Subject: Driverless pallet stacker for our rental fleet

We rent handling equipment to warehouses and small factories, and customers now ask for an autonomous stacker forklift that shuttles pallets without a driver. We want 300 a year. They go from site to site, get knocked, and are looked after by people who have never seen one before.

It has to carry 1,400 kg with the load centre 600 mm from the fork heel, and raise the fork tops to 1,600 mm in 20 s or less. The pallets are 1,000 x 1,200 mm, open at the bottom and entered along their 1,200 mm length. Each of the two openings runs from 120 to 360 mm off the pallet's middle and is 100 mm high. On long runs we need 1 m/s laden. Floors are indoor concrete with 3% ramps and dips of up to 5 mm.

For our doors and tail lifts, keep it within 2,000 mm long, 1,050 mm wide, 2,500 mm high and 750 kg. Plan for 400,000 full-load lifts. It must meet ISO 3691-4.

It runs on 24 V and charges itself at our stations. These touch its right side, seen from the fork tips. Two power shoes sit 148 and 196 mm above the floor and a signal shoe at 230 mm; they deliver 100 A. The truck's contacts must be dead away from the station.

If a truck stops with a load up or a flat battery, site staff must be able to lower the load and roll the truck away without tools. Worn wheels are changed on site with hand tools.

You have a plate, welding and machine shop, with outside suppliers for castings, forgings, mouldings, gears, extrusions, springs, coatings, circuit boards, hydraulics and electrical gear.

---

Sizes are in mm. The fork heel is y = 0, with the forks toward -y.

**1. What the load does**

- The payload weighs 13.73 kN. At 600 it puts 13.73 x 0.6 / 2 = 4.1 kNm on each fork heel.
- Laden, the truck weighs about 2,080 kg. A 3% ramp and 2% rolling resistance need 2,080 x 9.81 x 0.05 = 1,020 N.

**2. Legs under the load, not a counterweight**

- A counterbalanced truck with its axle right at the heel needs its 750 kg centred 1,400 x 600 / 750 = 1,120 behind it, just to balance. The length limit leaves 850 for the whole body, so this loses.
- The pallets are open below, so two legs enter with the forks and carry rollers centred on y = -799, beyond the load centre.
- Forks 185 wide, 680 over both, straddle legs 120 wide with 4 clear on each side. With the fork tops at 90, the forks pass 10 above the rollers.
- Payload on the legs is 1,400 x 960 / 1,159 = 1,160 kg. With an estimated 165 kg of truck, each leg takes 6.5 kN.
- A leg is flat bar bent round the nose and, behind the rollers, closed above and below by plates 12 thick. It is 120 x 50 outside. At the mast it carries 6,500 x 854 / 44,400 = 125 MPa. Plates of 6 would give 171 MPa, too much for welds that see every lift.
- Two rollers rock in each leg, so both stay on the floor at a joint.

**3. 1,510 of lift from a 755 stroke**

- A cylinder directly under the carriage would need a barrel and a stroke of 1,510 each, over 3 m when raised. A ram that lifts two chains over sheaves halves the stroke.
- Telescoping rails would shorten the mast, but the height limit doesn't ask for it. One pair of channels, reaching up to 2,035, does the job.
- Load and carriage (about 130 kg) need about 30 kN at the ram. The 55 bore gives 38 kN at 160 bar. At 7 l/min the ram rises 49 mm/s and the forks 98 mm/s.
- Each 16A chain carries (13.73 + 1.28) / 2 = 7.5 kN against 55.6 kN breaking load.
- Where a chain runs onto its sheave, a wedge opens downward. At 30 below the axis it is 15 wide and would draw a finger in. An aluminium bar under the crosshead fills these wedges, 4 from the chains and 2 from the sheaves.
- The barrel wall is 5. At the relief pressure of 180 bar its hoop stress is 18 x 55 / 10 = 99 MPa.
- The channels are 120 x 45 x 15. Each takes 13.73 x 0.69 / 2 = 4.7 kNm, or 61 MPa.
- Carriage rollers 310 apart see about 15 kN each; they are rated 100 kN static. Shims of 0.5 under their hubs absorb the welded mast's spread.

**4. A fork that fits over its leg**

- A solid fork can't straddle the leg, so each fork is a channel folded from 6 plate. Alone, its lower edges would reach about 360 MPa at the heel, the yield point of S355.
- Two 20 x 60 bars under the top bring this to about 90 MPa. A 5 strap doubles the top for the first 250.
- The heel is bevelled and welded through, and the fillet's toe is ground, because this joint decides the fatigue life. Stays, gussets and a 50 square bar back the 25 carriage plate where the leg's notch weakens it.

**5. One wheel drives and steers**

- Two driven wheels, steering by speed difference, would drag the leg rollers sideways in tight turns. One wheel turning +-90 degrees avoids most of that.
- Traction: 5 N m x 28 x 0.9 / 0.115 = 1,096 N against 1,020 N. At 1 m/s the motor turns 2,325 rpm of its 3,000.
- Steering: 1.27 N m x 223.6 x 0.9 = 255 N m. Turning on the spot is estimated at 80 N m.
- A crossed roller bearing carries the unit under the drive plate.
- Springing the drive would set a heavy unit and its cables moving. Instead it is fixed to the deck and the two castors are sprung by 8, so the wheel follows a dip.

**6. Seeing, stopping and being rescued**

- A lidar above the mast navigates. Two safety scanners at the rear corners look across the rear and, through slots, along the flanks, 73 above the floor.
- The brake gives 8 x 28 / 0.115 = 1,950 N, or 0.94 m/s2 laden. From 0.3 m/s that is 48 of travel. With 5 to switch and 15 to react, the foam bumper must stand 68 proud of the rear steel. It stands just that, so the reaction is to be measured, and docking slowed if it takes longer.
- Two contactors and both drives' safe inputs are cut by two separate channels.
- A door on thumb screws reaches the hand lowering valve, the brake's release lever and a knob on the steering motor. Without the knob, a truck that stops with its wheel turned would roll only the way the wheel points.
- The knob takes 80 / (223.6 x 0.9) = 0.4 N m, or 16 N at its rim, and 223.6 / 4 = 56 turns for 90 degrees. The motor's three plugs stand on a block at its front and leave the top to the knob.
- Under power the motor spins the knob at up to 80 / 360 x 60 x 223.6 = 2,980 rpm. The main switch, which is reached from outside, must therefore be off before the door is opened. Nothing in the model enforces this: the door still needs a switch that stops the steering drive.
- The charging bars lie flush between ramps. The signal bar is 95 shorter at each end, so it connects last and parts first. The battery's relay keeps the bars dead until then.

**7. Cables that move**

- Motor cores hang in a free loop of radius 55 and come down on the steering axis, where they only twist.
- One 7 lead serves the carriage. It runs over its own pulley on the ram's crosshead, and a sprung clip keeps it taut.
- One hose feeds the cylinder, through a burst valve.

**8. Making 300 a year**

- Chassis, mast and carriage: S355 plate, bar, tube and rolled channel, laser-cut, sawn or bent, then welded in jigs. Castings would need patterns for shapes that flat plate already gives.
- Roller seats: reamed after welding, so heat can't move them.
- Cylinder, axles, sheaves and crosshead: turned. Steering gears: hobbed. Bar under the sheaves: milled.
- Electronics box and hood: thin sheet, laser-cut; the box's shell and door are folded and the hood's corners are rolled.
- Top cover: vacuum-formed ABS, as it is the one doubly curved skin.
- Bought: motors, wheel gearbox, wheels, castors, bearings, chains, power pack, battery, drives, computers and sensors.

**9. Assembly and service**

1. Weld and coat the three frames.
2. Fit rollers, castors, scanners, wall electrics and charging plate.
3. Lower the complete drive unit through the deck; fit the control plate and cable bar.
4. Bolt on the mast with eight M12. The load pulls its upper four with 9.47 kNm / 0.618 m = 15 kN.
5. Fit the cylinder, run the carriage in from the top, then fit crosshead and chains.
6. Fit lidar and box, and wire them.
7. Slide in power pack and battery from the rear; close skirt, hood and cover.

The skirt comes off with four screws for a drive wheel change.

**10. Check against the brief**

The model still lacks the service door's switch and the safety sensors for the forks' path; both are required before release.

- 1,400 kg at 600: the ram has 38 kN for 30, and the parts summed above stay within 125 MPa in S355. The notched carriage plate must still be worked out; load test to follow. A 1,200 pallet driven home stops about 11 short of the heel, so its centre lies at 611 and adds 2% to the moments.
- Lift to 1,600 in 20 s: met, 15 s from the lowest position.
- Pallet openings, 120 to 360 and 100 high: met. Forks with their sensor leads span about 136 to 340 off the middle; tops go down to 90. With the carriage settled, the forks drooping and a bogie at its stop, only about 2.5 is left over the rollers, to be checked under load.
- 1 m/s laden: met body first with the forks low. Forks first, or with forks above 300, it is held to 0.3 m/s.
- 3% ramps: not shown. At the assumed 2% of rolling resistance only 7% of rated force is in hand; the resistance is to be measured, and above 2.3% long ramps need a stronger motor, as its peak force serves only short ones. A crest takes 1,159 / 4 x 0.03 = 9 of the 20 floor clearance.
- 5 dips: met, 8.
- Size: met, 1,780 x 915 x 2,230 of 2,000 x 1,050 x 2,500.
- Mass: estimated at about 680 of the 750 kg, to be confirmed by weighing.
- 400,000 lifts: to be tested. The heel weld is estimated at 800,000 or more; the legs' welds, at 125 MPa, need an estimate too.
- ISO 3691-4: missed in travel forks first, where no safety scanner covers the forks' path; the rest is to be tested. Before release, safety sensors must watch that path, also ahead of a carried pallet; their kind and place have to be worked out.
- Charging: 24 V, right side and bars at 148, 196 and 230 met; 100 A, and contacts dead away from the station, to be tested.
- Rescue without tools: hand controls met. Behind the door on thumb screws, the load is lowered, the brake released and the wheel steered by hand, with 0.4 N m at the knob. Pushing the empty truck takes about 680 x 9.81 x 0.02 = 133 N plus the drive's drag, still unmeasured.
- Wheel change with hand tools: to be tried on the first truck.
- 300 a year: suits the processes chosen.
- Knocks and untrained staff: open. The front wall and skirt are 8 plate, the hood is only 2 sheet, and ears guard the scanners; a knock test and a trial with newcomers must follow.

Trade-offs, the first three still open:

- Laden at full height it tips sideways at about 8 degrees, so long runs are made with forks low. Stability tests under ISO 3691-4 must show whether raised travel at 0.3 m/s can stay.
- The charging plate stands 19 outside the bumper. The safety controller therefore keeps the right scanner's flank field on in every turn, so stations need a straight run-in; the buyer has yet to say if his allow it.
- The chain sheaves are open above; only the wedges below them, which would draw fingers in, are filled. The crush points left must be assessed, and guarded if within reach. A pressure sensor stops lowering when the chains go slack.
- The chains must be replaced at 3% of wear, where the lead's sprung clip ends its travel, though the anchors could take up 44, or 3.7%.

design.py (build123d, millimetres) builds the pieces and their assembly, and ends with product, the parts list, where each made piece names the folder of its shop programs. Its other words: bodies: what moves as one, the first standing still; joins: how the copies of a body hold; joints: a tree, each at 0 in the pose drawn; stops: copies that meet at the end of a range; couples: gears, screws, belts and cables; rolls: how it runs on the floor; springs: their two ends; cables: drawn only; order: each copy with the way it comes from, and how far; show: about six seconds of the product at work; along: threaded on before the wire is fixed; carries: the load of its use; yearly: how many are made in a year; spec: the ratings, loads, sizes and flows of such a product; drives: what moves each axis; tools: tool points with their payload; unit: two parts of one bought reducer or screw. Part 1 of 6:

FILE: design.py
"""Autonomous fork-over stacker, 1.4 t, lift 1600. Forks point to -y; their heel lies at y = 0."""

import functools
import math

from build123d import *


SIDES = (-1, 1)
UP, DOWN, FRONT, BACK, LEFT, RIGHT = (0, 0, 1), (0, 0, -1), (0, -1, 0), (0, 1, 0), (-1, 0, 0), (1, 0, 0)
PITCH = {3: 0.5, 4: 0.7, 5: 0.8, 6: 1, 8: 1.25, 10: 1.5, 12: 1.75, 16: 2, 20: 2.5}  # ISO 261 coarse
LEAD_IN = 0.8  # chamfer on bores and spigots
CLEAR = {3: 3.4, 4: 4.5, 5: 5.5, 6: 6.6, 8: 9, 10: 11, 12: 13.5}  # ISO 273 medium

# Forks and carriage, at the height at which they stand
FORK_L, FORK_W, FORK_H, FORK_T, FORK_R = 1150, 185, 60, 6, 9
FORK_X, FORK_Z = 247.5, 215
LIFT_LOW, LIFT_HIGH = 90, 1600  # fork top
TAPER_Y, NOSE_Y, NOSE_W, NOSE_ANGLE, TIP_FLANGE = -885, -1122, 84, 18, 16
WINDOW_Y, WINDOW_L, WINDOW_W = -712, 210, 86
FORK_FLAT = FORK_W / 2 - FORK_T - FORK_R
TAPER = (FORK_FLAT - NOSE_W / 2) / (TAPER_Y - NOSE_Y)
RIB_T, RIB_H, RIB_X, RIB_MITRE = 20, 60, 64, 60  # flat bar, 4 clear of the leg
RIB_L = RIB_T * math.tan(math.radians(RIB_MITRE)) - TAPER_Y
FORK_BEVEL, RIB_BEVEL = 5, 8  # weld grooves at the heel
CONDUIT_D, CONDUIT_Z, CONDUIT_Y = 14, 193, (-835, -30)
CLIP_Y = (-120, -590, -810)
CLIP_SIZES = {7: (12, 4.36, 278), 12: (13.5, 5.93, 289), 14: (14, 6.48, 292), 20: (19, 7.96, 299)}  # by bore: reach to the screw, the liner's run and arc
REACH = {d: size[0] for d, size in CLIP_SIZES.items()}
CLIP_W, CLIP_T, CLIP_LINER = 12, 0.8, 1.5  # P-clips
CLIP_WALL, CLIP_LEGS = CLIP_T + CLIP_LINER, 2 * CLIP_T + 0.2
CONDUIT_X = FORK_X - FORK_W / 2 - CONDUIT_D / 2 - CLIP_WALL
TIP_SENSOR_Y, TIP_SENSOR_Z, TIP_SENSOR_PITCH, TIP_SENSOR_T = -862, 177, 22, 14
PLATE_T, PLATE_Z, NOTCH_Z = 25, 146, 204
PLATE_STEPS = [(360, PLATE_Z), (388, 190), (388, 342), (320, 342), (307, 384), (161, 384), (147, 416)]
CHEEK_X, CHEEK_T, CHEEK_Z = 270, 20, (201, 618)  # the cheeks land on the legs 1 below the lowest fork height
BAR_Z, BAR_T, BAR_Y = 330, 20, 75  # chain bar
STAY_X, GUSSET_X, STAY_T, STAY_Y = 158, 346, 25, 50  # behind the forks' flanks
BRIDGE, BRIDGE_Z, STRAP_T, STRAP_L = 50, 214, 5, 250  # square bar behind the plate, and a strap under the fork's top
GUARD_D, GUARD_WALL, GUARD_X, GUARD_Z, GUARD_R = 20, 2, 377, 612, 60
CENTRE_T, CENTRE_GAP, CENTRE_W, CENTRE_Z = 8, 8, 292, (161, 319)
CENTRE_SCREWS = [(s * 136, z) for s in SIDES for z in (232, 302)]
EYE_Z, EYE_SCREWS = 242, (204, 280)  # pallet camera
GUIDE_D, GUIDE_HOLE, GUIDE_HEAD = 12, 12.5, (18, 4)  # the centre plate slides on four pins
FEELER_SPRING, FEELER_SPRINGS, SPRING_POCKET = (14, 1, 6, 39), [(s * 90, 240) for s in SIDES], (15, 18)  # outside, wire, coils, free length
FEELER_X, FEELER_Z, FEELER_Y, FEELER_L = -45, 262, 1, 40  # pallet switch

# Mast
MAST_X, MAST_Y, MAST_Z = 342, 90, (90, 2035)
CHANNEL_D, CHANNEL_W, CHANNEL_T = 120, 45, 15
MAST_BACK, TRACK_X = MAST_Y + CHANNEL_D / 2, MAST_X - CHANNEL_W
ROLLER_D, ROLLER_HUB, ROLLER_W, ROLLER_GAP, ROLLER_Z = 89.1, 68, 30, 3, (262, 572)  # 0.9 of play in the track
HUB_PILOT, HUB_SCREWS, SIDE_D, SIDE_W, SIDE_PLAY = 25, 48, 30, 20, 0.7
SHIM_T, SHIMS = 0.5, 4  # under each hub; 0 to 8 are fitted, which makes up for 4 more or less between the webs
HUB_X = CHEEK_X + CHEEK_T + SHIMS * SHIM_T
SIDE_AXLE = MAST_X - CHANNEL_T - SIDE_PLAY - SIDE_D / 2 - HUB_X
END_STOP_Z = 2022
TIE_T, TIE_Z, TIE_H, TIE_SCREW_Z = 15, 1080, 65, 1112
TIE_PAD, TOP_SCREW_X = (30, 32, 3), (262, 284)
MOUNT_W, MOUNT_Z = 776, (645, 738)
MOUNT_BOLTS = [(s * x, 700) for s in SIDES for x in (138, 368)]
FOOT_T, FOOT_BOLT_X, FOOT_BOLT_Y = 15, 374, (82, 138)
TOP_W, TOP_H, TOP_WALL, TOP_Z = 60, 30, 4, 2014
POST, POST_X, POST_WALL = 40, 312, 6
EAR_T, EAR_L, EAR_H, EAR_Y, EAR_Z = 4, 65, 40, 52, 2010
EAR_SCREW_Y, EAR_SENSOR_X = (MAST_Y - 15, MAST_Y + 15), (30, 54)
DUCT_X, DUCT_W, DUCT_D, DUCT_T, DUCT_Z = 211, 72, 40, 2, 300
DUCT_FIX_X, DUCT_FIX_Z = 197, (690, 1112, TOP_Z - TOP_H / 2)
DUCT_SCREW_Y, DUCT_SCREW_Z = 128, (520, 1020, 1220, 1435, 1708, 1925)
DRIVER_HOLE = 9  # in the uprights, over the duct's screws
TRUNK_Z, LOOP_Z, EAR_LEAD_X = 560, (1290, 1530), 226
LOOP_X, LOOP_D, LOOP_TIES = 280, 20, (1385, 1433)
TRUNK_HOLE, HOSE_HOLE, POST_HOLE, LEAD_HOLE, THICK_WASHER = 40, 25, 20, 14, 3
GROMMETS = {TRUNK_HOLE: (32, 48, 2.2), HOSE_HOLE: (19, 31, 2), POST_HOLE: (15, 25, 2), LEAD_HOLE: (10, 18, 2)}  # bore, flange, its thickness
RIVET_HOLE, RIVET_HEAD = 6, 1  # M4 rivet nuts; a lid stands off by their heads

# Lift: cylinder, crosshead and chains
RAM_LOW, RAM_HIGH = (LIFT_LOW - FORK_Z) / 2, (LIFT_HIGH - FORK_Z) / 2
BARREL_D, BORE, ROD_D, ROD_PLAY, BARREL_TOP = 65, 55, 32, 0.05, 1138
CAP_D, CAP_Z, BUSH_Z, BUSH_L = 75, (1108, 1167), 2, 20
BREATHER_Y, SPANNER_X, SPANNER_HOLE, SEAM = 25, 29, (6, 8), (4, 2.5)  # the seam's groove: depth, half width
PISTON_H, ROD_STUD, THREAD_DEPTH, CAP_PITCH, CAP_THREAD = 90, 30, 22, 2, 33
PISTON_Z = BARREL_TOP - RAM_HIGH - PISTON_H
BASE_TOP, BASE_SPIGOT, PORT_Z, PORT_D = PISTON_Z + RAM_LOW, 30, 220, 13.157  # G1/4 port
PORT_PITCH, PORT_CORE, PORT_DEPTH, PORT_FACE, OIL_WAYS = 1.337, 11.8, 16, (24, 3), (8, 10)
OIL_DEPTH, OIL_RECESS = BASE_TOP - PORT_Z + 8, (40, 1.5)
BEAM_L, BEAM_W, BEAM_Z, BEAM_SCREW_X, SOCKET_D, SOCKET_DEPTH = 300, 70, (85, 135), 70, 40, 16
CLAMP_Z, CLAMP_D, CLAMP_LEG = 1123, 8, CHANNEL_D / 2 + TIE_T + 12
CROSS_D, CROSS_Z, CROSS_SEAT, JOURNAL_D, PULLEY_BORE = 50, 1315, 15, 30, 20
CROSS_FACE = (18, 2)  # spot face for the screw's head
NIP_BAR, NIP_SCREW_X, NIP_GAP = (109, 25, -56, -16), 45, 2  # half length, half width, and heights from the crosshead's axis
CHAIN_X, LINK_PITCH, LINKS = 87, 25.4, 47  # chain 16A-1 to ISO 606
LINK_ROLLER, LINK_PIN, LINK_GAP, LINK_T, LINK_H, LINK_W = 15.88, 7.94, 15.75, 3.2, (24.1, 20.8), 33  # heights: inner and outer plates
CHAIN_R = LINK_PITCH / 2 / math.sin(math.pi / 10)  # five links lie on the sheave
SHEAVE_W, SHEAVE_D, RIDGE_D, RIDGE_W, FLANGE_D, FLANGE_GAP = 42, 54, 65.8, 14, 88, LINK_W + 1.5  # the grooves beside the ridge clear the inner plates
NEEDLE_D, NEEDLE_W, SHEAVE_LIP, SHEAVE_WASHER = 47, (18, 17), (43, 4), (42, 2.5)  # two NA4906-2RS in each sheave
PULLEY_D, PULLEY_R, PULLEY_X, LEAD_X, LEAD_D = 82, 36, (112, 141), 132, 7
KEEPER_X, KEEPER_T, KEEPER_W, KEEPER_GAP, KEEPER_TAB, KEEPER_SCREWS = 144.5, 2, 24, 2, 18, 11
TENSION_X, TENSION_Y, TENSION_Z, TENSION_TRAVEL = 116, 41, 399, (-12, 36)  # the lead's clip follows 12 of slack and 3% of chain wear
TENSION_ROD, TENSION_HOLE, TENSION_FLAT, TENSION_PIN = (10, 12, 16), 10.5, (4, 16), (3, 16)  # rod: stem, spring guide, head; flat: off the axis, length
TENSION_SPRING, TENSION_FITTED = (16, 1.2, 18, 135), 85  # outside, wire, coils, free length
ANCHOR_D, ANCHOR_EYE, ANCHOR_L, ANCHOR_HOLE, ANCHOR_Z = 22, 22, 93, 17.5, 1174
LUG_W, LUG_Y, LUG_Z = 50, 105, (1088, 1113)  # the anchors draw in 27 here and 17 at the carriage: 3.7% of a chain

# Chassis
BODY_W, BODY_Z, WALL_Y, WALL_T, WALL_R = 820, (20, 745), 165, 8, 14
SIDE_Y, REAR_Y, REAR_R = 400, 540, 80
INNER_X, INNER_Y = BODY_W / 2 - WALL_T, WALL_Y + WALL_T
LEG_W, LEG_H, LEG_T, LEG_R, LEG_Y = 120, 50, 12, 36, (-905, 300)
LEG_Z, LEG_IN = 25, FORK_X - LEG_W / 2
LEG_TOP = LEG_Z + LEG_H
LEG_PLATE_T, LEG_PLATE_Y = 12, -695
LEG_VENT = (30, -335, 9)  # x, y, diameter
WHEEL_D, WHEEL_W, BOGIE_Y, BOGIE_Z, BOGIE_ARM = 74, 66, -799, 40, 52  # 10 under the lowered forks; 2.5 with these settled and drooping, and the bogie at its stop
AXLE_DROP = BOGIE_Z - WHEEL_D / 2
LINK_PLATE_T, LINK_PLATE_X, LINK_PLATE_H, AXLE_D = 12, 35, 39, 20
LIMIT_Y, LIMIT_PIN, LIMIT_HOLE, LIMIT_SCREW = 27, 8.5, 12.5, (12, 16, 6.25)  # a screw's dog point in a wider hole stops the bogie's rocking
PIN_SLOT = (2.5, 1.5)
BOGIE_BORE = 20  # shaft diameter
BOGIE_OD = 23  # housing bore
BOGIE_L = 11.5  # length in all, flange included
BOGIE_FLANGE = 30  # flange diameter
BOGIE_WALL = 1.5  # wall and flange thickness
BOGIE_CH = 0.6  # length of the 20 degree lead-in outside
SPACER_D, SPACER_BORE = 28, 21
SILL_Y, SILL_H, SHOE_L = 55, 30, 95
HAUNCH_L, HAUNCH_H, HAUNCH_R = 90, 24, 250
SHOE_RELIEF = 15
BOLT_BAR = (770, 20, 55)
FRAME_T, DECK_T, SHELF_Z, DECK_Z, HOOD_Z, HOOD_T = 10, 15, 140, 321, 225, 2
TOE_H, APRON_X, SKIRT_Z, SKIRT_POST, SKIRT_SCREW_Z = 25, 176, (92, 144, 222), (30, 20, 130), (45, 125)
SKIRT_SCREW_X = LEG_IN - FRAME_T - SKIRT_POST[0] / 2
HATCH_W, HATCH_Z, HATCH_CORNER = 384, (350, 483), 42
HATCH_SCREWS = [(s * 110, z) for s in SIDES for z in (342, 490)]
HOOD_SCREW_Y, HOOD_SCREW_Z = 387, (270, 490, 710)
SERVICE_WAY, SERVICE_LAP, CLINCH_HOLE = (-110, 300, 462, 598), 20, 6.4  # from x, to x, from z, to z
SERVICE_SCREWS = [(x, z) for x in (-90, 280) for z in (451, 609)]
CASTOR_X, CASTOR_Y, CASTOR_D, CASTOR_TRAIL, CASTOR_HOLES = 295, 400, 100, 32, (80, 60)
ARM_PIVOT, ARM_STOP, ARM_PLAY, ARM_SPRING_Y, ARM_SPRING = -78, -12, 4.8, -42, (40, 7, 66)  # spring: outside, wire, fitted length
SCANNER_X, SCANNER_Y, SCANNER_D, SCANNER_TURN, SCANNER_SCREWS, SCANNER_TAIL = 381, 520, 80, 40, 56, 55
SCAN_SLOT_Y, SCAN_SLOT_Z = 220, (60, 86)
EDGE_Z, EDGE_H, EDGE_T, EDGE_LEAD_X, EDGE_STUDS = 180, 60, 3, -160, (-280, -90, 90, 280)  # contact edge
EDGE_SIDE, EDGE_REAR, EDGE_R, EDGE_Y = 38, 90, 70, (410, 480)  # 25 proud of all steel at the sides and 68 at the rear; it runs out toward the front
DECK_WAYS, DECK_WAY, BULKHEAD_WAY = [(-155, 198), (240, 198)], (40, 20), (430, 240)
HOSE_X, HOSE_Z, HOSE_D, HOSE_R = 362, 470, 12, 50
HOSE_WAY, HOSE_Y = (220, 366, 190, 250), (108, 180)  # window behind the right upright; the hose runs down beside this, and across behind it
HOSE_CLIP_X, HOSE_CLIP_Z, HOSE_POSTS = 140, 285, (30, 20)  # clips on the wall and on the upright; the posts' lengths on the upright and on the wall
SWITCH_X, SWITCH_Z, SWITCH_PITCH = -168, 592, 26
CHARGE_X, CHARGE_T, CHARGE_Y, CHARGE_Z, CHARGE_L, CHARGE_H = 447, 20, 305, 172, 310, 165
CHARGE_POSTS = [(y, CHARGE_Z + s * 65) for y in (205, 350) for s in SIDES]
CONTACT_L, CONTACT_W, CONTACT_T, CONTACT_PITCH, CONTACT_SCREWS, CONTACT_STUD = 240, 30, 10, 48, (-105, 105), 75
BAR_POCKET, RAMP_L, RAMP_ANGLE = (CONTACT_L + 10, CONTACT_W + 0.2, 5), 28, 15
PILOT_L, PILOT_W, PILOT_Z, PILOT_SCREWS = 50, 20, 58, (-15, 15)
PILOT_POCKET = (PILOT_L + 10, PILOT_W + 0.2, BAR_POCKET[2])
CHARGE_WAY, CHARGE_SINK, SLEEVE, SLEEVE_HOLE, PALM_T, LUG_SPRING = (290, 185), 18, (15, 9, 14), 15.5, 2, (18, 8.4, 2)

# Top cover
COVER_WALL, COVER_TOP, COVER_MID, COVER_RIM = 3, 830, 735, BODY_Z[1] + 0.5
COVER_ROLL = (50, 110, 50)  # how far the crown leans in at the sides, the front and the rear
TRAY = (510, 224, 325, 803)  # width, from y, to y, floor
WELL = (190, 250, 345, 790)
DOME = (150, 405, 465, 850)
COVER_POSTS = [(s * 236, y) for s in SIDES for y in (243, 300)]
POWER_BUTTON = (-185, 430)
CABLE_BAR, CABLE_BAR_SCREWS = (500, 255, 289, 5), [(s * 238, 272) for s in SIDES]  # length, from y, to y, thickness
MOTOR_LEAD_D, CORE_D, CORE_R, LEAD_CLIP = 20, 9, 55, (-123, 372)  # a bundle of three single cores of 16 mm2, and their least bend radius

# Drive and steering unit, about the steering axis
DRIVE_Y, TYRE_D, TYRE_W, HUB_PCD = 360, 230, 70, 80
SPUR_RATIO, BEVEL_RATIO, LAY_X = 5, 5.6, 60
MODULE, GEAR_TEETH, PINION_TEETH, GEAR_Z, GEAR_W, BACKLASH = 2, 123, 22, 272, 22, 0.1
PINION_X = MODULE * (GEAR_TEETH + PINION_TEETH) / 2
PINION_BORE, PINION_HUB, PINION_W, PINION_Z, KEYWAY, KEY_L, KEY_SEAT = 22, 34, 24, (271, 319), (6, 13.8), 40, 7.5
RING_BORE, RING_D, RING_W, RING_PCD, RING_HOLES = 90, 210, 25, (113, 187), 12
RING_RECESS, RECESS_D, HUB_D, PLATE_BORE, DRIVE_PLATE_T = 2, RING_D + 0.05, 135, 156, 15
RING_TOP = DECK_Z + RING_RECESS
RING_Z = RING_TOP - RING_W
DRIVE_BOLTS = [(x, s * 120) for x in (-152, 200) for s in SIDES]
SERVO_PILOT, SERVO_HOLES, ZERO_X, ZERO_GAP, ZERO_L = 52, 66, -112, 1, 60
STOP_PIN, STOP_PIN_R, STOP_PIN_ANGLE = (16, 40), 116, 78  # the gear's peg meets them 95 degrees from the middle
STOP_PINS = [(STOP_PIN_R * math.cos(math.radians(STOP_PIN_ANGLE)), s * STOP_PIN_R * math.sin(math.radians(STOP_PIN_ANGLE))) for s in SIDES]
STACK_BORE = (15, 9)  # counterbore for the screws through the stack
ADAPTER_D, ADAPTER_Z, MOTOR_PILOT, MOTOR_PCD, MOTOR_D, MOTOR_TOP = 190, 356, 80, 172, 150, 526
RELEASE_R, RELEASE_TURN = 73, 180  # the brake's hand lever

# Battery and power pack
BATTERY_X, BATTERY_Y, BATTERY = -290, 338, (214, 284, 385)
SKID_W, SKID_T, SKID_X, BATTERY_LUG = 30, 1, 60, (180, 28, 6)
BATTERY_Z = DECK_Z + SKID_T
BATTERY_FEET = [(BATTERY_X + s * 75, BATTERY_Y + BATTERY[1] / 2 + 15) for s in SIDES]
BATTERY_PLUG, BATTERY_PLUGS, PLUG_SOCKET, PLUG_SEAT, PLUG_LEADS = (44, 64, 55), [(40, 27), (55, 102)], 36, 8, 40
BATTERY_STAY, MAIN_SWITCH, KNOB_Y, KNOB_D = (-356, 512), (-285, 635), REAR_Y - 6, 50
PACK_X, PACK_Y = 315, 340
PACK_FEET = [(PACK_X + i * 40, PACK_Y + j * 82) for i in SIDES for j in SIDES]

# Electronics box and lidar
BOX_W, BOX_Y, BOX_Z, BOX_T, FLOOR_T, ROOF_T = 650, (190, 340), (1345, 1635), 2, 4, 4
BOX_SCREWS = [(s * 304, z) for s in SIDES for z in (1375, 1605)]
FACE_SCREWS = [(s * 282, z) for s in SIDES for z in (1370, 1610)]
DOOR_SCREW_Y, DOOR_SCREW_Z = 326, (1375, 1490, 1605)
STOP_Y, STOP_Z, BEACON_X, AERIAL_X, ROOF_Y = 275, 1414, 276, 151, 280
REFLECTORS = [(s * 247, z) for s in SIDES for z in (1403, 1575)]
DISPLAY_Z, DISPLAY, DISPLAY_SCREWS = 1500, (180, 120), (200, 100)
RESET_BUTTON, PENDANT = (165, 1470), (-165, 1470)
PLUG_X, CAMERA_Y, CAMERA_Z, CAMERA_DROP, BRACKET_T = -213, 270, 1250, 132, 4
FLOOR_GLANDS = [(LEAD_X, 280)]
LIDAR_Y, SEAT_L, SEAT_H, SEAT_SCREW_X, SEAT_HOLES = 180, 135, 25, 58, (8, 10, 32)  # holes in its face: diameter, depth, pitch
NUT_BAR = (150, 20, 20)
STAND_T, STAND_W, STAND_TOP, STAND_SCREW_X, TABLE_W, TABLE_T, LIDAR_SCREWS = 4, 35, 2116, 33, 94, 12, 56

# Bought electrics: x, z, width, height, depth, and sockets (x, z from the middle, and the diameter of a large one)
PANEL_T, PANEL_X, PANEL_Z, TRAY_T = 10, (-150, 186), (499, 680), 6
PANEL_SCREWS = [(-127, 512), (-60, 512), (87, 512), (168, 512), (-87, 630), (87, 630)]
CONTACTOR = (44, 90, 50, [(0, 32), (0, -32), (0, 0)])
PANEL_UNITS = {
    "Traction drive-1": (-78, 600, 140, 130, 50, [(45, 45), (15, 45), (-45, 45, 26), (-15, 45), (45, -40), (45, 15)]),
    "Steering drive-1": (28, 600, 66, 130, 40, [(-15, -45), (15, 15), (15, -15), (-15, -15), (15, -45), (-15, 15), (15, 45)]),
    "Main contactor-1": (133, 610, *CONTACTOR),
    "Main contactor-2": (86, 610, *CONTACTOR),
    "Main fuse-1": (171, 610, 26, 90, 35, [(0, 32), (0, -32)]),
}
WALL_UNITS = {
    "Body terminal-1": (322, 600, 130, 110, 30, [*[(x, z) for z in (40, 13, -13, -40) for x in (-48, -16, 16, 48)], (32, -26)]),
    "Fuse block-1": (222, 638, 40, 50, 24, [(0, 16), (-10, -6), (10, -6)]),
    "Precharge resistor-1": (222, 490, 28, 50, 16, [(0, 14), (0, -14)]),
    "Control relay-1": (290, 490, 40, 40, 30, [(-10, 10), (10, 10), (-10, -10)]),
    "Vehicle controller-1": (322, 385, 130, 70, 30, [*[(x, z) for z in (15, -15) for x in (-40, 0, 40)], (-20, 0), (20, 0)]),
}
BOX_UNITS = {
    "Computer-1": (-175, 1545, 200, 120, 50, [(-75, -35), (-40, -35), (-5, -35), (35, -35), (75, -35), (75, 35)]),
    "Converter-1": (-215, 1410, 100, 70, 35, [(-30, 15), (0, 15), (30, 15), (30, -15)]),
    "Radio switch-1": (-85, 1410, 110, 70, 35, [(-40, 15), (-12, 15), (16, 15), (42, 15), (-40, -15), (-12, -15), (42, -15)]),
    "Safety controller-1": (70, 1412, 140, 80, 50, [(x, z) for z in (20, -20) for x in (-54, -27, 0, 27, 54)]),
    "Lead splitter-1": (160, 1410, 30, 70, 30, [(0, -22), (0, 0), (0, 22)]),
    "Sounder-1": (215, 1410, 70, 70, 40, [(0, 20)]),
}
BOARD_X, BOARD_Z, BOARD, BOARD_HOLES, STANDOFF = 50, 1550, (140, 90), (130, 80), 14
BOARD_PLUGS = {"supply": (52, -34), "left stop": (31, -34), "right stop": (6, -34), "contactor": (-34, -34), "left beacon": (44, 34), "controller": (0, 34), "right beacon": (-44, 34)}
JUNCTION, JUNCTION_PORTS, JUNCTION_PORT_Z, JUNCTION_SCREWS, JUNCTION_PLUG = (80, 40, 24), (-15, -5, 5, 15), 13, 60, 8
JUNCTION_X, JUNCTION_Y, BAR_WAY_X, BAR_WAY_Y, EYE_PLUG = 215, 47, 58, 38, (20, 38, 30)
WIRE_X, WIRE_Y, ENCODER_Z, ENCODER_PLUGS = -127, 64, 170, 12  # the left anchor's nuts come down beside the encoder


# ---- Modelling helpers: each adds to, or cuts from, the part that is being built ----


def block(x0, x1, y0, y1, z0, z1, mode=Mode.ADD):
    with Locations(((x0 + x1) / 2, (y0 + y1) / 2, (z0 + z1) / 2)):
        Box(abs(x1 - x0), abs(y1 - y0), abs(z1 - z0), mode=mode)


def rods(d, points, way, length, mode=Mode.ADD):
    add([Solid.make_cylinder(d / 2, length, Plane(p, z_dir=way)) for p in points], mode=mode)


def holes(d, points, way, depth):
    rods(d, points, way, depth, Mode.SUBTRACT)


def blind_holes(d, points, way, depth):
    """They end in the drill's point."""
    holes(d, points, way, depth)
    add([Solid.make_cone(d / 2, 0, 0.3 * d, Plane(Vector(p) + Vector(way) * depth, z_dir=way)) for p in points], mode=Mode.SUBTRACT)


def blind_threads(d, points, way, depth):
    """Threads of that depth, drilled three pitches deeper."""
    holes(d, points, way, depth)
    holes(round(d - PITCH[d] + 0.001, 1), points, way, depth + 3 * PITCH[d])


def lead_ins(d, points, way, size=LEAD_IN):
    """Chamfers the mouths of bores of that diameter."""
    add([Solid.make_cone(d / 2 + size, d / 2, size, Plane(p, z_dir=way)) for p in points], mode=Mode.SUBTRACT)


def turned(profile, mode=Mode.ADD):
    """Revolves (radius, z) corners about z."""
    with BuildSketch(Plane.XZ) as half:
        Polygon(*profile, align=None)
    revolve(half.sketch, Axis.Z, mode=mode)


def outline(corners):
    """A flat shape through corners (u, v) or (u, v, radius)."""
    with BuildSketch() as shape:
        with BuildLine():
            Polyline(*[c[:2] for c in corners], close=True)
        make_face()
        for c in corners:
            if len(c) > 2:
                fillet(shape.vertices().sort_by_distance((*c[:2], 0))[0], c[2])
    return shape.sketch


def slab(plane, corners, t, mode=Mode.ADD):
    extrude(plane * outline(corners), t, dir=plane.z_dir, mode=mode)


def oblong(u0, u1, v0, v1, r=0):
    return [(u, v, r) if r else (u, v) for u, v in ((u0, v0), (u1, v0), (u1, v1), (u0, v1))]


def mirrored(half):
    return [*half, *[(-c[0], *c[1:]) for c in reversed(half)]]


def fold(plane, a, b, t, r, angle):
    """Bends sheet along its edge a to b (the sheet lies to the left); returns the flange's plane, with x from b to a."""
    p, q, n = plane.from_local_coords(a), plane.from_local_coords(b), plane.z_dir
    along = (q - p).normalized()
    axis = Axis(p + n * (t + r), -along) if angle > 0 else Axis(p - n * r, along)
    revolve(Face(Wire.make_polygon([p, q, q + n * t, p + n * t])), axis, abs(angle))
    turn = Axis((0, 0, 0), axis.direction)
    return Plane(axis.position + (q - axis.position).rotate(turn, abs(angle)), -along, n.rotate(turn, abs(angle)))


def flange(plane, a, b, t, r, angle, length, corner=0):
    """A bend and its plain flange, with that much flat."""
    w = math.dist(a, b)
    ends = [(w, length, corner), (0, length, corner)] if corner else [(w, length), (0, length)]
    slab(fold(plane, a, b, t, r, angle), [(0, 0), (w, 0), *ends], t)


def circle_of(pcd, count, z, start=0):
    return [(pcd / 2 * math.cos(a), pcd / 2 * math.sin(a), z) for a in (math.radians(start + 360 * k / count) for k in range(count))]


def ring_holes(ring, z):
    """The slewing bearing's screw holes: ring 0 is the inner one."""
    return circle_of(RING_PCD[ring], RING_HOLES, z, 180 / RING_HOLES)


def grid(dx, dy, z, x=0, y=0):
    return [(x + i * dx / 2, y + j * dy / 2, z) for i in SIDES for j in SIDES]


def make_ring(outer, inner, height):
    with BuildPart() as ring:
        with BuildSketch():
            Circle(outer / 2)
            Circle(inner / 2, mode=Mode.SUBTRACT)
        extrude(amount=height)
    return ring.part


def tooth_outline(teeth):
    """Involute teeth of 20 degrees, the first on +x."""
    r = MODULE * teeth / 2
    base, root, tip = r * math.cos(math.radians(20)), r - 1.25 * MODULE, r + MODULE
    involute = lambda radius: math.tan(a := math.acos(min(base / radius, 1))) - a
    half = lambda radius: (math.pi * MODULE / 2 - BACKLASH) / 2 / r + involute(r) - involute(radius)
    start, edges = max(base, root), []
    for k in range(teeth):
        spot = lambda radius, side, n=k: (radius * math.cos(a := 2 * math.pi * n / teeth + side * half(radius)), radius * math.sin(a))
        for side in SIDES:
            edges.append(Edge.make_three_point_arc(spot(start, side), spot((start + tip) / 2, side), spot(tip, side)))
            if start > root:
                edges.append(Edge.make_line(spot(root, side), spot(start, side)))
        edges += [Edge.make_line(spot(tip, -1), spot(tip, 1)), Edge.make_line(spot(root, 1), spot(root, -1, k + 1))]
    return Face(Wire(edges))


# Plates that stand across the truck (sketched in x, z) or along it (y, z), from 0 to their thickness
def across(t):
    return Plane.XZ.offset(-t)


ALONG = Plane.YZ


# ---- Chassis ----


def make_front_wall():
    """One plate, bent back at both sides. Front face on y = 0."""
    half, (z0, z1), plane = INNER_X - WALL_R, BODY_Z, across(WALL_T)
    with BuildPart() as wall:
        slab(plane, oblong(-half, half, z0, z1), WALL_T)
        for a, b in (((half, z0), (half, z1)), ((-half, z1), (-half, z0))):
            flange(plane, a, b, WALL_T, WALL_R, -90, SIDE_Y - INNER_Y - WALL_R)
        for s in SIDES:  # the legs pass through
            block(s * (LEG_IN - 0.2), s * (LEG_IN + LEG_W + 0.2), 0, WALL_T, z0, LEG_TOP, Mode.SUBTRACT)
        slab(ALONG.offset(-BODY_W / 2), oblong(SCAN_SLOT_Y - WALL_Y, SIDE_Y, *SCAN_SLOT_Z, 10), BODY_W, Mode.SUBTRACT)  # the scanners look forward through the sides
        slab(plane, oblong(*HOSE_WAY, 20), WALL_T, Mode.SUBTRACT)  # the hose's made-up ends pass here with the mast on
        slab(plane, oblong(-HATCH_W / 2, HATCH_W / 2, *HATCH_Z, 20), WALL_T, Mode.SUBTRACT)
        for s in SIDES:  # the left slot shows the battery's gauge
            slab(plane, oblong(s * 181, s * 258, 617, 643, 6), WALL_T, Mode.SUBTRACT)
        slab(plane, oblong(-287, -237, 345, 370, 10), WALL_T, Mode.SUBTRACT)
        for d, spots in (
            (CLEAR[12], MOUNT_BOLTS),
            (CLEAR[6], [*PANEL_SCREWS, BATTERY_STAY]),
            (TRUNK_HOLE, [(DUCT_X, TRUNK_Z)]),
            (HOSE_HOLE, [(HOSE_X, HOSE_Z)]),
            (LEAD_HOLE, [(SWITCH_X, SWITCH_Z), (WIRE_X, ENCODER_Z)]),
            (5, HATCH_SCREWS),
            (4, [(SWITCH_X + s * SWITCH_PITCH / 2, SWITCH_Z) for s in SIDES] + unit_screws(WALL_UNITS)),
        ):
            holes(d, [(x, 0, z) for x, z in spots], BACK, WALL_T)
        for s in SIDES:
            holes(6, [(s * INNER_X, HOOD_SCREW_Y - WALL_Y, z) for z in HOOD_SCREW_Z], (s, 0, 0), WALL_T)
        holes(8, [(INNER_X, y - WALL_Y, z) for y, z in CHARGE_POSTS], RIGHT, WALL_T)
        holes(TRUNK_HOLE, [(INNER_X, CHARGE_WAY[0] - WALL_Y, CHARGE_WAY[1])], RIGHT, WALL_T)
        holes(5, [(HOSE_CLIP_X, 0, PORT_Z + REACH[HOSE_D])], BACK, WALL_T)
    return wall.part


def make_skirt():
    """Closes the drive's well, and comes off for a wheel change; the scanners look along under its sides. Rear face on y = 0"""
    half, (slot, low, top) = BODY_W / 2 - REAR_R, SKIRT_Z
    with BuildPart() as skirt:
        slab(Plane.XZ, mirrored([(APRON_X, BODY_Z[0], 5), (APRON_X, slot, 10), (half - 30, slot, 20), (half, low), (half, top)]), WALL_T)
        for a, b in (((half, low), (half, top)), ((-half, top), (-half, low))):
            flange(Plane.XZ, a, b, WALL_T, REAR_R - WALL_T, 90, REAR_Y - REAR_R - SIDE_Y - 1)
        holes(LEAD_HOLE, [(EDGE_LEAD_X, 0, EDGE_Z)], FRONT, WALL_T)
        holes(CLEAR[6], [(x, 0, EDGE_Z) for x in EDGE_STUDS], FRONT, WALL_T)
        holes(CLEAR[8], [(s * SKIRT_SCREW_X, 0, z) for s in SIDES for z in SKIRT_SCREW_Z], FRONT, WALL_T)
    return skirt.part


def make_skirt_post():
    """Welded to the bulkhead; takes the skirt's screws. Its rear face lies on y = 0"""
    width, depth, height = SKIRT_POST
    with BuildPart() as post:
        block(-width / 2, width / 2, -depth, 0, BODY_Z[0], BODY_Z[0] + height)
        holes(8, [(0, 0, z) for z in SKIRT_SCREW_Z], FRONT, depth)
    return post.part


TOE_PATH = [((BODY_W - WALL_T) / 2, SIDE_Y), ((BODY_W - WALL_T) / 2, REAR_Y - WALL_T / 2), (LEG_IN - FRAME_T, REAR_Y - WALL_T / 2)]


def make_toe_rail():
    """Keeps feet from the castor, and runs under the scanner; turned over for the left side"""
    with BuildPart() as rail:
        with BuildLine(Plane.XY.offset(TOE_H / 2)):
            FilletPolyline(*TOE_PATH, radius=REAR_R - WALL_T / 2)
        with BuildSketch(Plane((*TOE_PATH[0], TOE_H / 2), x_dir=RIGHT, z_dir=BACK)):
            Rectangle(WALL_T, TOE_H)
        sweep()
    return rail.part


def deck_way(grow, x=0, y=0):
    u, v = (size / 2 + grow for size in DECK_WAY)
    return oblong(x - u, x + u, y - v, y + v, 8 + grow)


def make_deck():
    """Carries drive, battery and power pack"""
    with BuildPart() as deck:
        slab(Plane.XY, mirrored([(INNER_X, INNER_Y, WALL_R + 3), (INNER_X, REAR_Y - WALL_T, REAR_R)]), DECK_T)
        slab(Plane.XY, oblong(-132, 172, DRIVE_Y - 132, DRIVE_Y + 132, 30), DECK_T, Mode.SUBTRACT)
        holes(12, [(x, DRIVE_Y + y, 0) for x, y in DRIVE_BOLTS], UP, DECK_T)
        holes(8, [(*p, 0) for p in PACK_FEET + BATTERY_FEET], UP, DECK_T)
        for way in DECK_WAYS:
            slab(Plane.XY, deck_way(0, *way), DECK_T, Mode.SUBTRACT)
    return deck.part


def make_bulkhead():
    """Takes the leg's tail, and keeps hands from the steering gears"""
    with BuildPart() as plate:
        slab(ALONG, oblong(INNER_Y, REAR_Y - WALL_T, BODY_Z[0], DECK_Z - DECK_T), FRAME_T)
        holes(HOSE_HOLE, [(0, *BULKHEAD_WAY)], RIGHT, FRAME_T)
    return plate.part


def on_scanner(u, v):
    """A place on the right scanner: u the way that it looks, v across."""
    spot = Vector(u, v).rotate(Axis.Z, SCANNER_TURN)
    return SCANNER_X + spot.X, SCANNER_Y + spot.Y


SCANNER_HOLES, SCANNER_WAY = [on_scanner(0, s * SCANNER_SCREWS / 2) for s in SIDES], on_scanner(-SCANNER_TAIL, 0)


def make_shelf():
    """Castor and scanner hang under it; its ear stands out at the corner and guards the scanner. Turned over for the left side"""
    r, x, y, rear = SCANNER_D / 2 + 2, SCANNER_X, SCANNER_Y, REAR_Y - WALL_T
    ear = [(INNER_X, y - 50, 20), (x + r, y - 20, 30), (x + r, y + r, r), (x - 20, y + r, 30), (x - 48, rear, 8)]
    with BuildPart() as shelf:
        slab(Plane.XY, [(LEG_IN, INNER_Y), (INNER_X, INNER_Y, WALL_R + 3), *ear, (LEG_IN, rear)], FRAME_T)
        holes(8, grid(*CASTOR_HOLES, 0, CASTOR_X, CASTOR_Y), UP, FRAME_T)
        holes(CLEAR[5], [(*p, 0) for p in SCANNER_HOLES], UP, FRAME_T)
        holes(HOSE_HOLE, [(*SCANNER_WAY, 0)], UP, FRAME_T)
    return shelf.part


def make_leg_rib():
    """Holds the leg's tail to the shelf"""
    with BuildPart() as rib:
        slab(across(FRAME_T), oblong(0, INNER_X - LEG_IN, LEG_TOP, SHELF_Z - FRAME_T), FRAME_T)
    return rib.part


def make_top_rail():
    """Stiffens the wall where the mast pulls, and carries the cover's posts"""
    with BuildPart() as rail:
        slab(Plane.XY, mirrored([(INNER_X, INNER_Y, WALL_R + 3), (INNER_X, 320), (224, 320, 8), (224, INNER_Y + 26, 10)]), WALL_T)
        for s in SIDES:
            slab(Plane.XY, oblong(s * 260, s * 375, 205, 292, 20), WALL_T, Mode.SUBTRACT)
        holes(6, [(*p, 0) for p in CABLE_BAR_SCREWS], UP, WALL_T)
    return rail.part


def make_cable_bar():
    """Bridges the drive: the battery's leads are tied along it, and its tongue holds the motor's lead"""
    (length, front, rear, t), (x, y) = CABLE_BAR, LEAD_CLIP
    tongue = [(x + 30, rear, 6), (x + 30, y + 10, 6), (x - 12, y + 10, 6), (x - 12, rear, 6)]
    with BuildPart() as bar:
        slab(Plane.XY, [(-length / 2, front, 5), (length / 2, front, 5), (length / 2, rear, 5), *tongue, (-length / 2, rear, 5)], t)
        holes(CLEAR[6], [(*p, 0) for p in CABLE_BAR_SCREWS], UP, t)
        holes(5, [(x + REACH[MOTOR_LEAD_D], y, 0)], UP, t)
    return bar.part


def make_bolt_bar():
    """Behind the wall, under the top rail: it takes the mast's bolts and spreads their 15 kN."""
    (length, t, height), top = BOLT_BAR, BODY_Z[1] - WALL_T
    with BuildPart() as bar:
        block(-length / 2, length / 2, 0, t, top - height, top)
        holes(12, [(x, 0, z) for x, z in MOUNT_BOLTS], BACK, t)
    return bar.part


def make_cover_post():
    length = TRAY[3] - COVER_WALL - BODY_Z[1]
    with BuildPart() as post:
        rods(16, [(0, 0, 0)], UP, length)
        blind_threads(6, [(0, 0, length)], DOWN, 16)
    return post.part


def make_leg_frame():
    """Flat bar, bent round the nose. Its middle lies on x = 0."""
    half, (nose, tail) = LEG_W / 2, LEG_Y
    with BuildPart() as frame:
        slab(Plane.XY, mirrored([(half, nose, LEG_R), (half, tail), (half - LEG_T, tail), (half - LEG_T, nose + LEG_T, LEG_R - LEG_T)]), LEG_H)
        holes(AXLE_D, [(-half, BOGIE_Y, BOGIE_Z - LEG_Z)], RIGHT, LEG_W)
        holes(LIMIT_SCREW[0], [(-half, BOGIE_Y + LIMIT_Y, BOGIE_Z - LEG_Z)], RIGHT, LEG_W)
        holes(5, [(s * (half - LEG_T / 2), BOGIE_Y, 0) for s in SIDES], UP, LEG_H)
    return frame.part


def make_leg_plate():
    with BuildPart() as plate:
        slab(Plane.XY, oblong(LEG_T - LEG_W / 2, LEG_W / 2 - LEG_T, LEG_PLATE_Y, LEG_Y[1]), LEG_PLATE_T)
        holes(LEG_VENT[2], [(*LEG_VENT[:2], 0)], UP, LEG_PLATE_T)  # vents and drains the leg
    return plate.part


def make_sill():
    """Lies between the legs and carries the cylinder."""
    with BuildPart() as sill:
        block(-LEG_IN, LEG_IN, SILL_Y, WALL_Y, 0, SILL_H)
        holes(10, [(s * BEAM_SCREW_X, MAST_Y, 0) for s in SIDES], UP, SILL_H)
    return sill.part


def make_sill_haunch():
    """Blends the sill's underside into the leg, and is welded to the sill only."""
    with BuildPart() as haunch:
        with BuildSketch(across(FRAME_T / 2)):
            with BuildLine():
                edge = Polyline((-HAUNCH_L, -3), (-HAUNCH_L, 0), (0, 0), (0, -HAUNCH_H))
                RadiusArc(edge @ 0, edge @ 1, HAUNCH_R)
            make_face()
        extrude(amount=FRAME_T)
    return haunch.part


def make_mast_shoe():
    """Welded to the front wall and to the upper half of the leg; no weld ends on the leg's lower half, which the load pulls."""
    half = (WALL_Y - SILL_Y) / 2
    with BuildPart() as shoe:
        block(0, SHOE_L, -half, half, 0, LEG_H)
        block(0, SHOE_RELIEF, -half, half, 0, LEG_H / 2, Mode.SUBTRACT)
        holes(12, [(FOOT_BOLT_X - LEG_IN - LEG_W, y - SILL_Y - half, 0) for y in FOOT_BOLT_Y], UP, LEG_H)
    return shoe.part


def make_bogie_link():
    """Rocks on the pivot at the origin."""
    with BuildPart() as link:
        with BuildSketch(ALONG):
            with Locations((0, -AXLE_DROP / 2)):
                SlotCenterToCenter(2 * BOGIE_ARM, LINK_PLATE_H)
        extrude(amount=LINK_PLATE_T)
        for d, seats in ((AXLE_D, [(0, s * BOGIE_ARM, -AXLE_DROP) for s in SIDES]), (BOGIE_OD, [(0, 0, 0)])):
            holes(d, seats, RIGHT, LINK_PLATE_T)
            lead_ins(d, seats, RIGHT)
        holes(LIMIT_HOLE, [(0, s * LIMIT_Y, 0) for s in SIDES], RIGHT, LINK_PLATE_T)  # two, so that it fits left and right
        holes(5, [(LINK_PLATE_T / 2, s * BOGIE_ARM, -(LINK_PLATE_H + AXLE_DROP) / 2) for s in SIDES], UP, LINK_PLATE_H)
    return link.part


def make_cross_pinned(length, pinned):
    """A pin of the bogie, centred on the origin, with a spring pin's hole at each end."""
    r, end = (AXLE_D - 0.04) / 2, length / 2
    with BuildPart() as pin:
        turned([(0, -end), (r - 0.8, -end), (r, 0.8 - end), (r, end - 0.8), (r - 0.8, end), (0, end)])
        holes(5, [(0, -AXLE_D, s * pinned) for s in SIDES], BACK, 2 * AXLE_D)
        block(-PIN_SLOT[0] / 2, PIN_SLOT[0] / 2, -r, r, -end, PIN_SLOT[1] - end, Mode.SUBTRACT)
    return pin.part


def make_bogie_pivot():
    return make_cross_pinned(LEG_W, (LEG_W - LEG_T) / 2)


def make_roller_axle():
    return make_cross_pinned(2 * (LINK_PLATE_X + LINK_PLATE_T), LINK_PLATE_X + LINK_PLATE_T / 2)


def make_roller_spacer():
    return make_ring(SPACER_D, SPACER_BORE, 36)  # between the inner rings


def make_roller_collar():
    return make_ring(SPACER_D, SPACER_BORE, 3)  # between inner ring and link


def make_hatch():
    """Shuts the wall's window from behind."""
    x, z0, z1 = HATCH_W / 2 + 10, HATCH_Z[0] - 15, HATCH_Z[1] + 14
    with BuildPart() as hatch:
        slab(across(2), [(-x, z0 + HATCH_CORNER, 5), (HATCH_CORNER - x, z0, 5), (x, z0, 5), (x, z1, 5), (-x, z1, 5)], 2)
        holes(CLEAR[5], [(u, 0, z) for u, z in HATCH_SCREWS], BACK, 2)
    return hatch.part


def make_hood():
    """Wraps the rear and laps the wall's sides. Rear face on y = 0"""
    half, z0, z1 = BODY_W / 2 + HOOD_T - REAR_R, HOOD_Z, BODY_Z[1]
    with BuildPart() as hood:
        slab(Plane.XZ, oblong(-half, half, z0, z1), HOOD_T)
        for a, b in (((half, z0), (half, z1)), ((-half, z1), (-half, z0))):
            flange(Plane.XZ, a, b, HOOD_T, REAR_R - HOOD_T, 90, REAR_Y - REAR_R - HOOD_SCREW_Y + 12, 5)
        with BuildSketch(Plane.XZ):  # air comes in low and leaves high
            with Locations((0, 400), (0, 660)):
                with GridLocations(130, 16, 3, 5):
                    SlotOverall(110, 6)
        extrude(amount=HOOD_T, mode=Mode.SUBTRACT)
        slab(Plane.XZ, oblong(*SERVICE_WAY, 15), HOOD_T, Mode.SUBTRACT)
        holes(CLINCH_HOLE, [(x, 0, z) for x, z in SERVICE_SCREWS], FRONT, HOOD_T)
        holes(KNOB_D + 8, [(MAIN_SWITCH[0], 0, MAIN_SWITCH[1])], FRONT, HOOD_T)
        for s in SIDES:
            holes(CLEAR[6], [(s * BODY_W / 2, HOOD_SCREW_Y - REAR_Y, z) for z in HOOD_SCREW_Z], (s, 0, 0), HOOD_T)
    return hood.part


def make_service_door():
    """Comes off by hand."""
    x0, x1, z0, z1 = SERVICE_WAY
    with BuildPart() as door:
        slab(across(HOOD_T), oblong(x0 - SERVICE_LAP, x1 + SERVICE_LAP, z0 - SERVICE_LAP, z1 + SERVICE_LAP, 12), HOOD_T)
        holes(CLEAR[5], [(x, 0, z) for x, z in SERVICE_SCREWS], BACK, HOOD_T)
    return door.part


def dish(width, y0, y1, z, way, grow):
    """A recess whose floor is z (way 1) or a dome whose top is z (way -1), with 20 degrees of draft and a round edge."""
    r, depth = 6 + grow, 45 if way > 0 else z - COVER_TOP + 2 * COVER_WALL
    o = r * math.tan(math.radians(35))
    with BuildPart() as body:
        extrude(Plane.XY.offset(z - way * grow) * outline(oblong(-width / 2 - o, width / 2 + o, y0 - o, y1 + o, 14 + o)), depth, dir=(0, 0, way), taper=-20)
        fillet(body.edges().group_by()[-(way < 0)], r)
    return body.part


def cover_rim(lean, inset):
    """The cover's outline where its crown has leant in by that share."""
    side, front, rear = ((roll - inset) * lean + inset for roll in COVER_ROLL)
    x = BODY_W / 2 + HOOD_T - side
    return mirrored([(x, WALL_Y + front, WALL_R + WALL_T + (30 + inset) * lean - inset), (x, REAR_Y - rear, REAR_R - (30 - inset) * lean - inset)])


@functools.cache
def cover_form(inset):
    """The cover's outside (inset 0) or the tool that it is formed on (inset one wall)."""
    high, rims = COVER_TOP - COVER_MID - inset, []
    first = math.asin((COVER_RIM - COVER_MID) / high)
    for k in range(9):
        a = first + (math.radians(88) - first) * k / 8
        corners = cover_rim(math.cos(first) - math.cos(a), inset)
        rims.append((Pos(0, 0, COVER_MID + high * math.sin(a) if k < 8 else COVER_TOP - inset) * outline(corners)).face().outer_wire())
    with BuildPart() as form:
        add(Solid.make_loft(rims))
        for recess in (TRAY, WELL):
            add(dish(*recess, 1, inset), mode=Mode.SUBTRACT)
            fillet(form.edges(Select.NEW), 6 - inset)
        add(dish(*DOME, -1, -inset))
    return form.part


def make_top_cover():
    with BuildPart() as cover:
        add(cover_form(0))
        add(cover_form(COVER_WALL), mode=Mode.SUBTRACT)
        holes(CLEAR[6], [(*p, TRAY[3] + 1) for p in COVER_POSTS], DOWN, 2 * COVER_WALL)
        holes(22.25, [(*POWER_BUTTON, COVER_TOP + 1)], DOWN, 2 * COVER_WALL)
    return cover.part

def make_charge_block():
    """Insulates the two charging bars and the pilot bar, which lie flush in it; the charger's shoes ride up its ramps. Its middle lies on the origin."""
    (length, width, corner), end = BAR_POCKET, CHARGE_L / 2
    with BuildPart() as plate:
        slab(ALONG, oblong(-end, end, -CHARGE_H / 2, CHARGE_H / 2, 25), CHARGE_T)
        for s in SIDES:
            z, ramp = s * CONTACT_PITCH / 2, [(CHARGE_T, s * (end - RAMP_L)), (CHARGE_T, s * end), (CHARGE_T - RAMP_L * math.tan(math.radians(RAMP_ANGLE)), s * end)]
            slab(Plane.XY.offset(-CHARGE_H / 2), ramp, CHARGE_H, Mode.SUBTRACT)
            slab(ALONG.offset(CHARGE_T - CONTACT_T), oblong(-length / 2, length / 2, z - width / 2, z + width / 2, corner), CONTACT_T, Mode.SUBTRACT)
            holes(CLEAR[6], [(0, y, z) for y in CONTACT_SCREWS], RIGHT, CHARGE_T)
            holes(SLEEVE_HOLE, [(0, CONTACT_STUD, z)], RIGHT, CHARGE_T)
        slab(ALONG.offset(CHARGE_T - CONTACT_T), mirrored([(PILOT_POCKET[0] / 2, PILOT_Z + s * PILOT_POCKET[1] / 2, corner) for s in SIDES]), CONTACT_T, Mode.SUBTRACT)
        holes(CLEAR[6], [(0, y, PILOT_Z) for y in PILOT_SCREWS], RIGHT, CHARGE_T)
        with Locations(*[Plane((CHARGE_T, y - CHARGE_Y, z - CHARGE_Z), z_dir=RIGHT) for y, z in CHARGE_POSTS]):
            CounterSinkHole(CLEAR[8] / 2, CHARGE_SINK / 2, counter_sink_angle=90)
    return plate.part


def make_charge_bar():
    with BuildPart() as bar:
        block(0, CONTACT_T, -CONTACT_L / 2, CONTACT_L / 2, -CONTACT_W / 2, CONTACT_W / 2)
        holes(6, [(0, y, 0) for y in CONTACT_SCREWS], RIGHT, CONTACT_T)
        with Locations(Plane((CONTACT_T, CONTACT_STUD, 0), z_dir=RIGHT)):
            CounterSinkHole(CLEAR[8] / 2, CHARGE_SINK / 2, counter_sink_angle=90)
    return bar.part


def make_pilot_bar():
    """Meets its shoe 95 later than the charging bars do, and leaves it 95 sooner"""
    with BuildPart() as bar:
        block(0, CONTACT_T, -PILOT_L / 2, PILOT_L / 2, -PILOT_W / 2, PILOT_W / 2)
        holes(6, [(0, y, 0) for y in PILOT_SCREWS], RIGHT, CONTACT_T)
    return bar.part


def make_contact_sleeve():
    """Carries the charging current from the bar to the cable's lug. It stands 4 proud of the block, so the joint clamps no plastic"""
    return make_ring(*SLEEVE)


def make_charge_spacer():
    return make_ring(16, 10, CHARGE_X - BODY_W / 2)


def unit_screws(cases):
    """Where the screws of bought cases go: one above and one below each."""
    return [(x, z + s * (h / 2 + 7)) for x, z, _, h, *_ in cases.values() for s in SIDES]


def make_control_plate():
    """Spreads the drives' heat into the front wall"""
    with BuildPart() as plate:
        slab(across(PANEL_T), oblong(*PANEL_X, *PANEL_Z, 6), PANEL_T)
        holes(6, [(x, 0, z) for x, z in PANEL_SCREWS], BACK, PANEL_T)
        holes(4, [(x, 0, z) for x, z in unit_screws(PANEL_UNITS)], BACK, PANEL_T)
    return plate.part


# ---- Drive and steering ----


def make_drive_plate():
    """The slewing bearing hangs in a recess in its underside, which lies on z = 0."""
    with BuildPart() as plate:
        slab(Plane.XY, oblong(-174, 220, -150, 150, 20), DRIVE_PLATE_T)
        holes(PLATE_BORE, [(0, 0, 0)], UP, DRIVE_PLATE_T)
        holes(RECESS_D, [(0, 0, 0)], UP, RING_RECESS)
        lead_ins(RECESS_D, [(0, 0, 0)], UP, 0.5)
        for d, seats in ((SERVO_PILOT, [(PINION_X, 0, DRIVE_PLATE_T)]), (STOP_PIN[0], [(*p, DRIVE_PLATE_T) for p in STOP_PINS])):
            holes(d, seats, DOWN, DRIVE_PLATE_T)
            lead_ins(d, seats, DOWN)
        holes(8, [*ring_holes(1, 0), (ZERO_X, 0, 0)], UP, DRIVE_PLATE_T)
        holes(6, grid(SERVO_HOLES, SERVO_HOLES, 0, PINION_X), UP, DRIVE_PLATE_T)
        holes(CLEAR[12], [(*p, 0) for p in DRIVE_BOLTS], UP, DRIVE_PLATE_T)
    return plate.part


def make_steering_gear():
    """Its hub bears on the slewing bearing's inner ring only."""
    with BuildPart() as gear:
        extrude(tooth_outline(GEAR_TEETH), GEAR_W, dir=UP)
        rods(HUB_D, [(0, 0, GEAR_W)], UP, RING_Z - GEAR_Z - GEAR_W)
        holes(RING_BORE, [(0, 0, 0)], UP, RING_Z - GEAR_Z)
        chamfer([e for e in gear.edges(Select.LAST).filter_by(GeomType.CIRCLE) if e.radius < HUB_D / 2], LEAD_IN)
        holes(CLEAR[8], ring_holes(0, 0), UP, RING_Z - GEAR_Z)
        holes(8, [(ZERO_X, 0, 0)], UP, GEAR_W)  # for the peg, which is the zero switch's mark too; the teeth beside it never meet the pinion
    return gear.part


PINION_NECK = [(PINION_HUB / 2 + 2, PINION_W), (PINION_HUB / 2 + 0.6, PINION_W + 0.6), (PINION_HUB / 2, PINION_W + 2), (PINION_HUB / 2, PINION_Z[1] - PINION_Z[0])]


def make_pinion():
    """No inside corner is sharp, as it is quenched."""
    height = PINION_Z[1] - PINION_Z[0]
    with BuildPart() as pinion:
        extrude(tooth_outline(PINION_TEETH), PINION_W, dir=UP)
        turned([(0, PINION_W), *PINION_NECK, (0, height)])
        holes(PINION_BORE, [(0, 0, 0)], UP, height)
        lead_ins(PINION_BORE, [(0, 0, height)], DOWN, 0.5)
        slab(Plane.XY, oblong(0, KEYWAY[1], -KEYWAY[0] / 2, KEYWAY[0] / 2, 0.5), height, Mode.SUBTRACT)  # keyway, DIN 6885
    return pinion.part


def make_motor_adapter():
    """Sits on the inner ring at z = 0, centred in its bore, and carries the motor above the drive plate."""
    top, r, pilot, bore = ADAPTER_Z - RING_TOP, ADAPTER_D / 2, (RING_BORE - 0.04) / 2, MOTOR_PILOT / 2
    with BuildPart() as adapter:
        turned([(bore, -6), (pilot - 0.8, -6), (pilot, -5.2), (pilot, 0), (HUB_D / 2, 0), (HUB_D / 2, 18), (r, 18), (r, top), (bore + 0.8, top), (bore, top - 0.8)])
        holes(CLEAR[8], ring_holes(0, 0), UP, top)
        holes(STACK_BORE[0], ring_holes(0, top), DOWN, STACK_BORE[1])
        holes(8, circle_of(MOTOR_PCD, 4, top, 45), DOWN, top - 18)
    return adapter.part
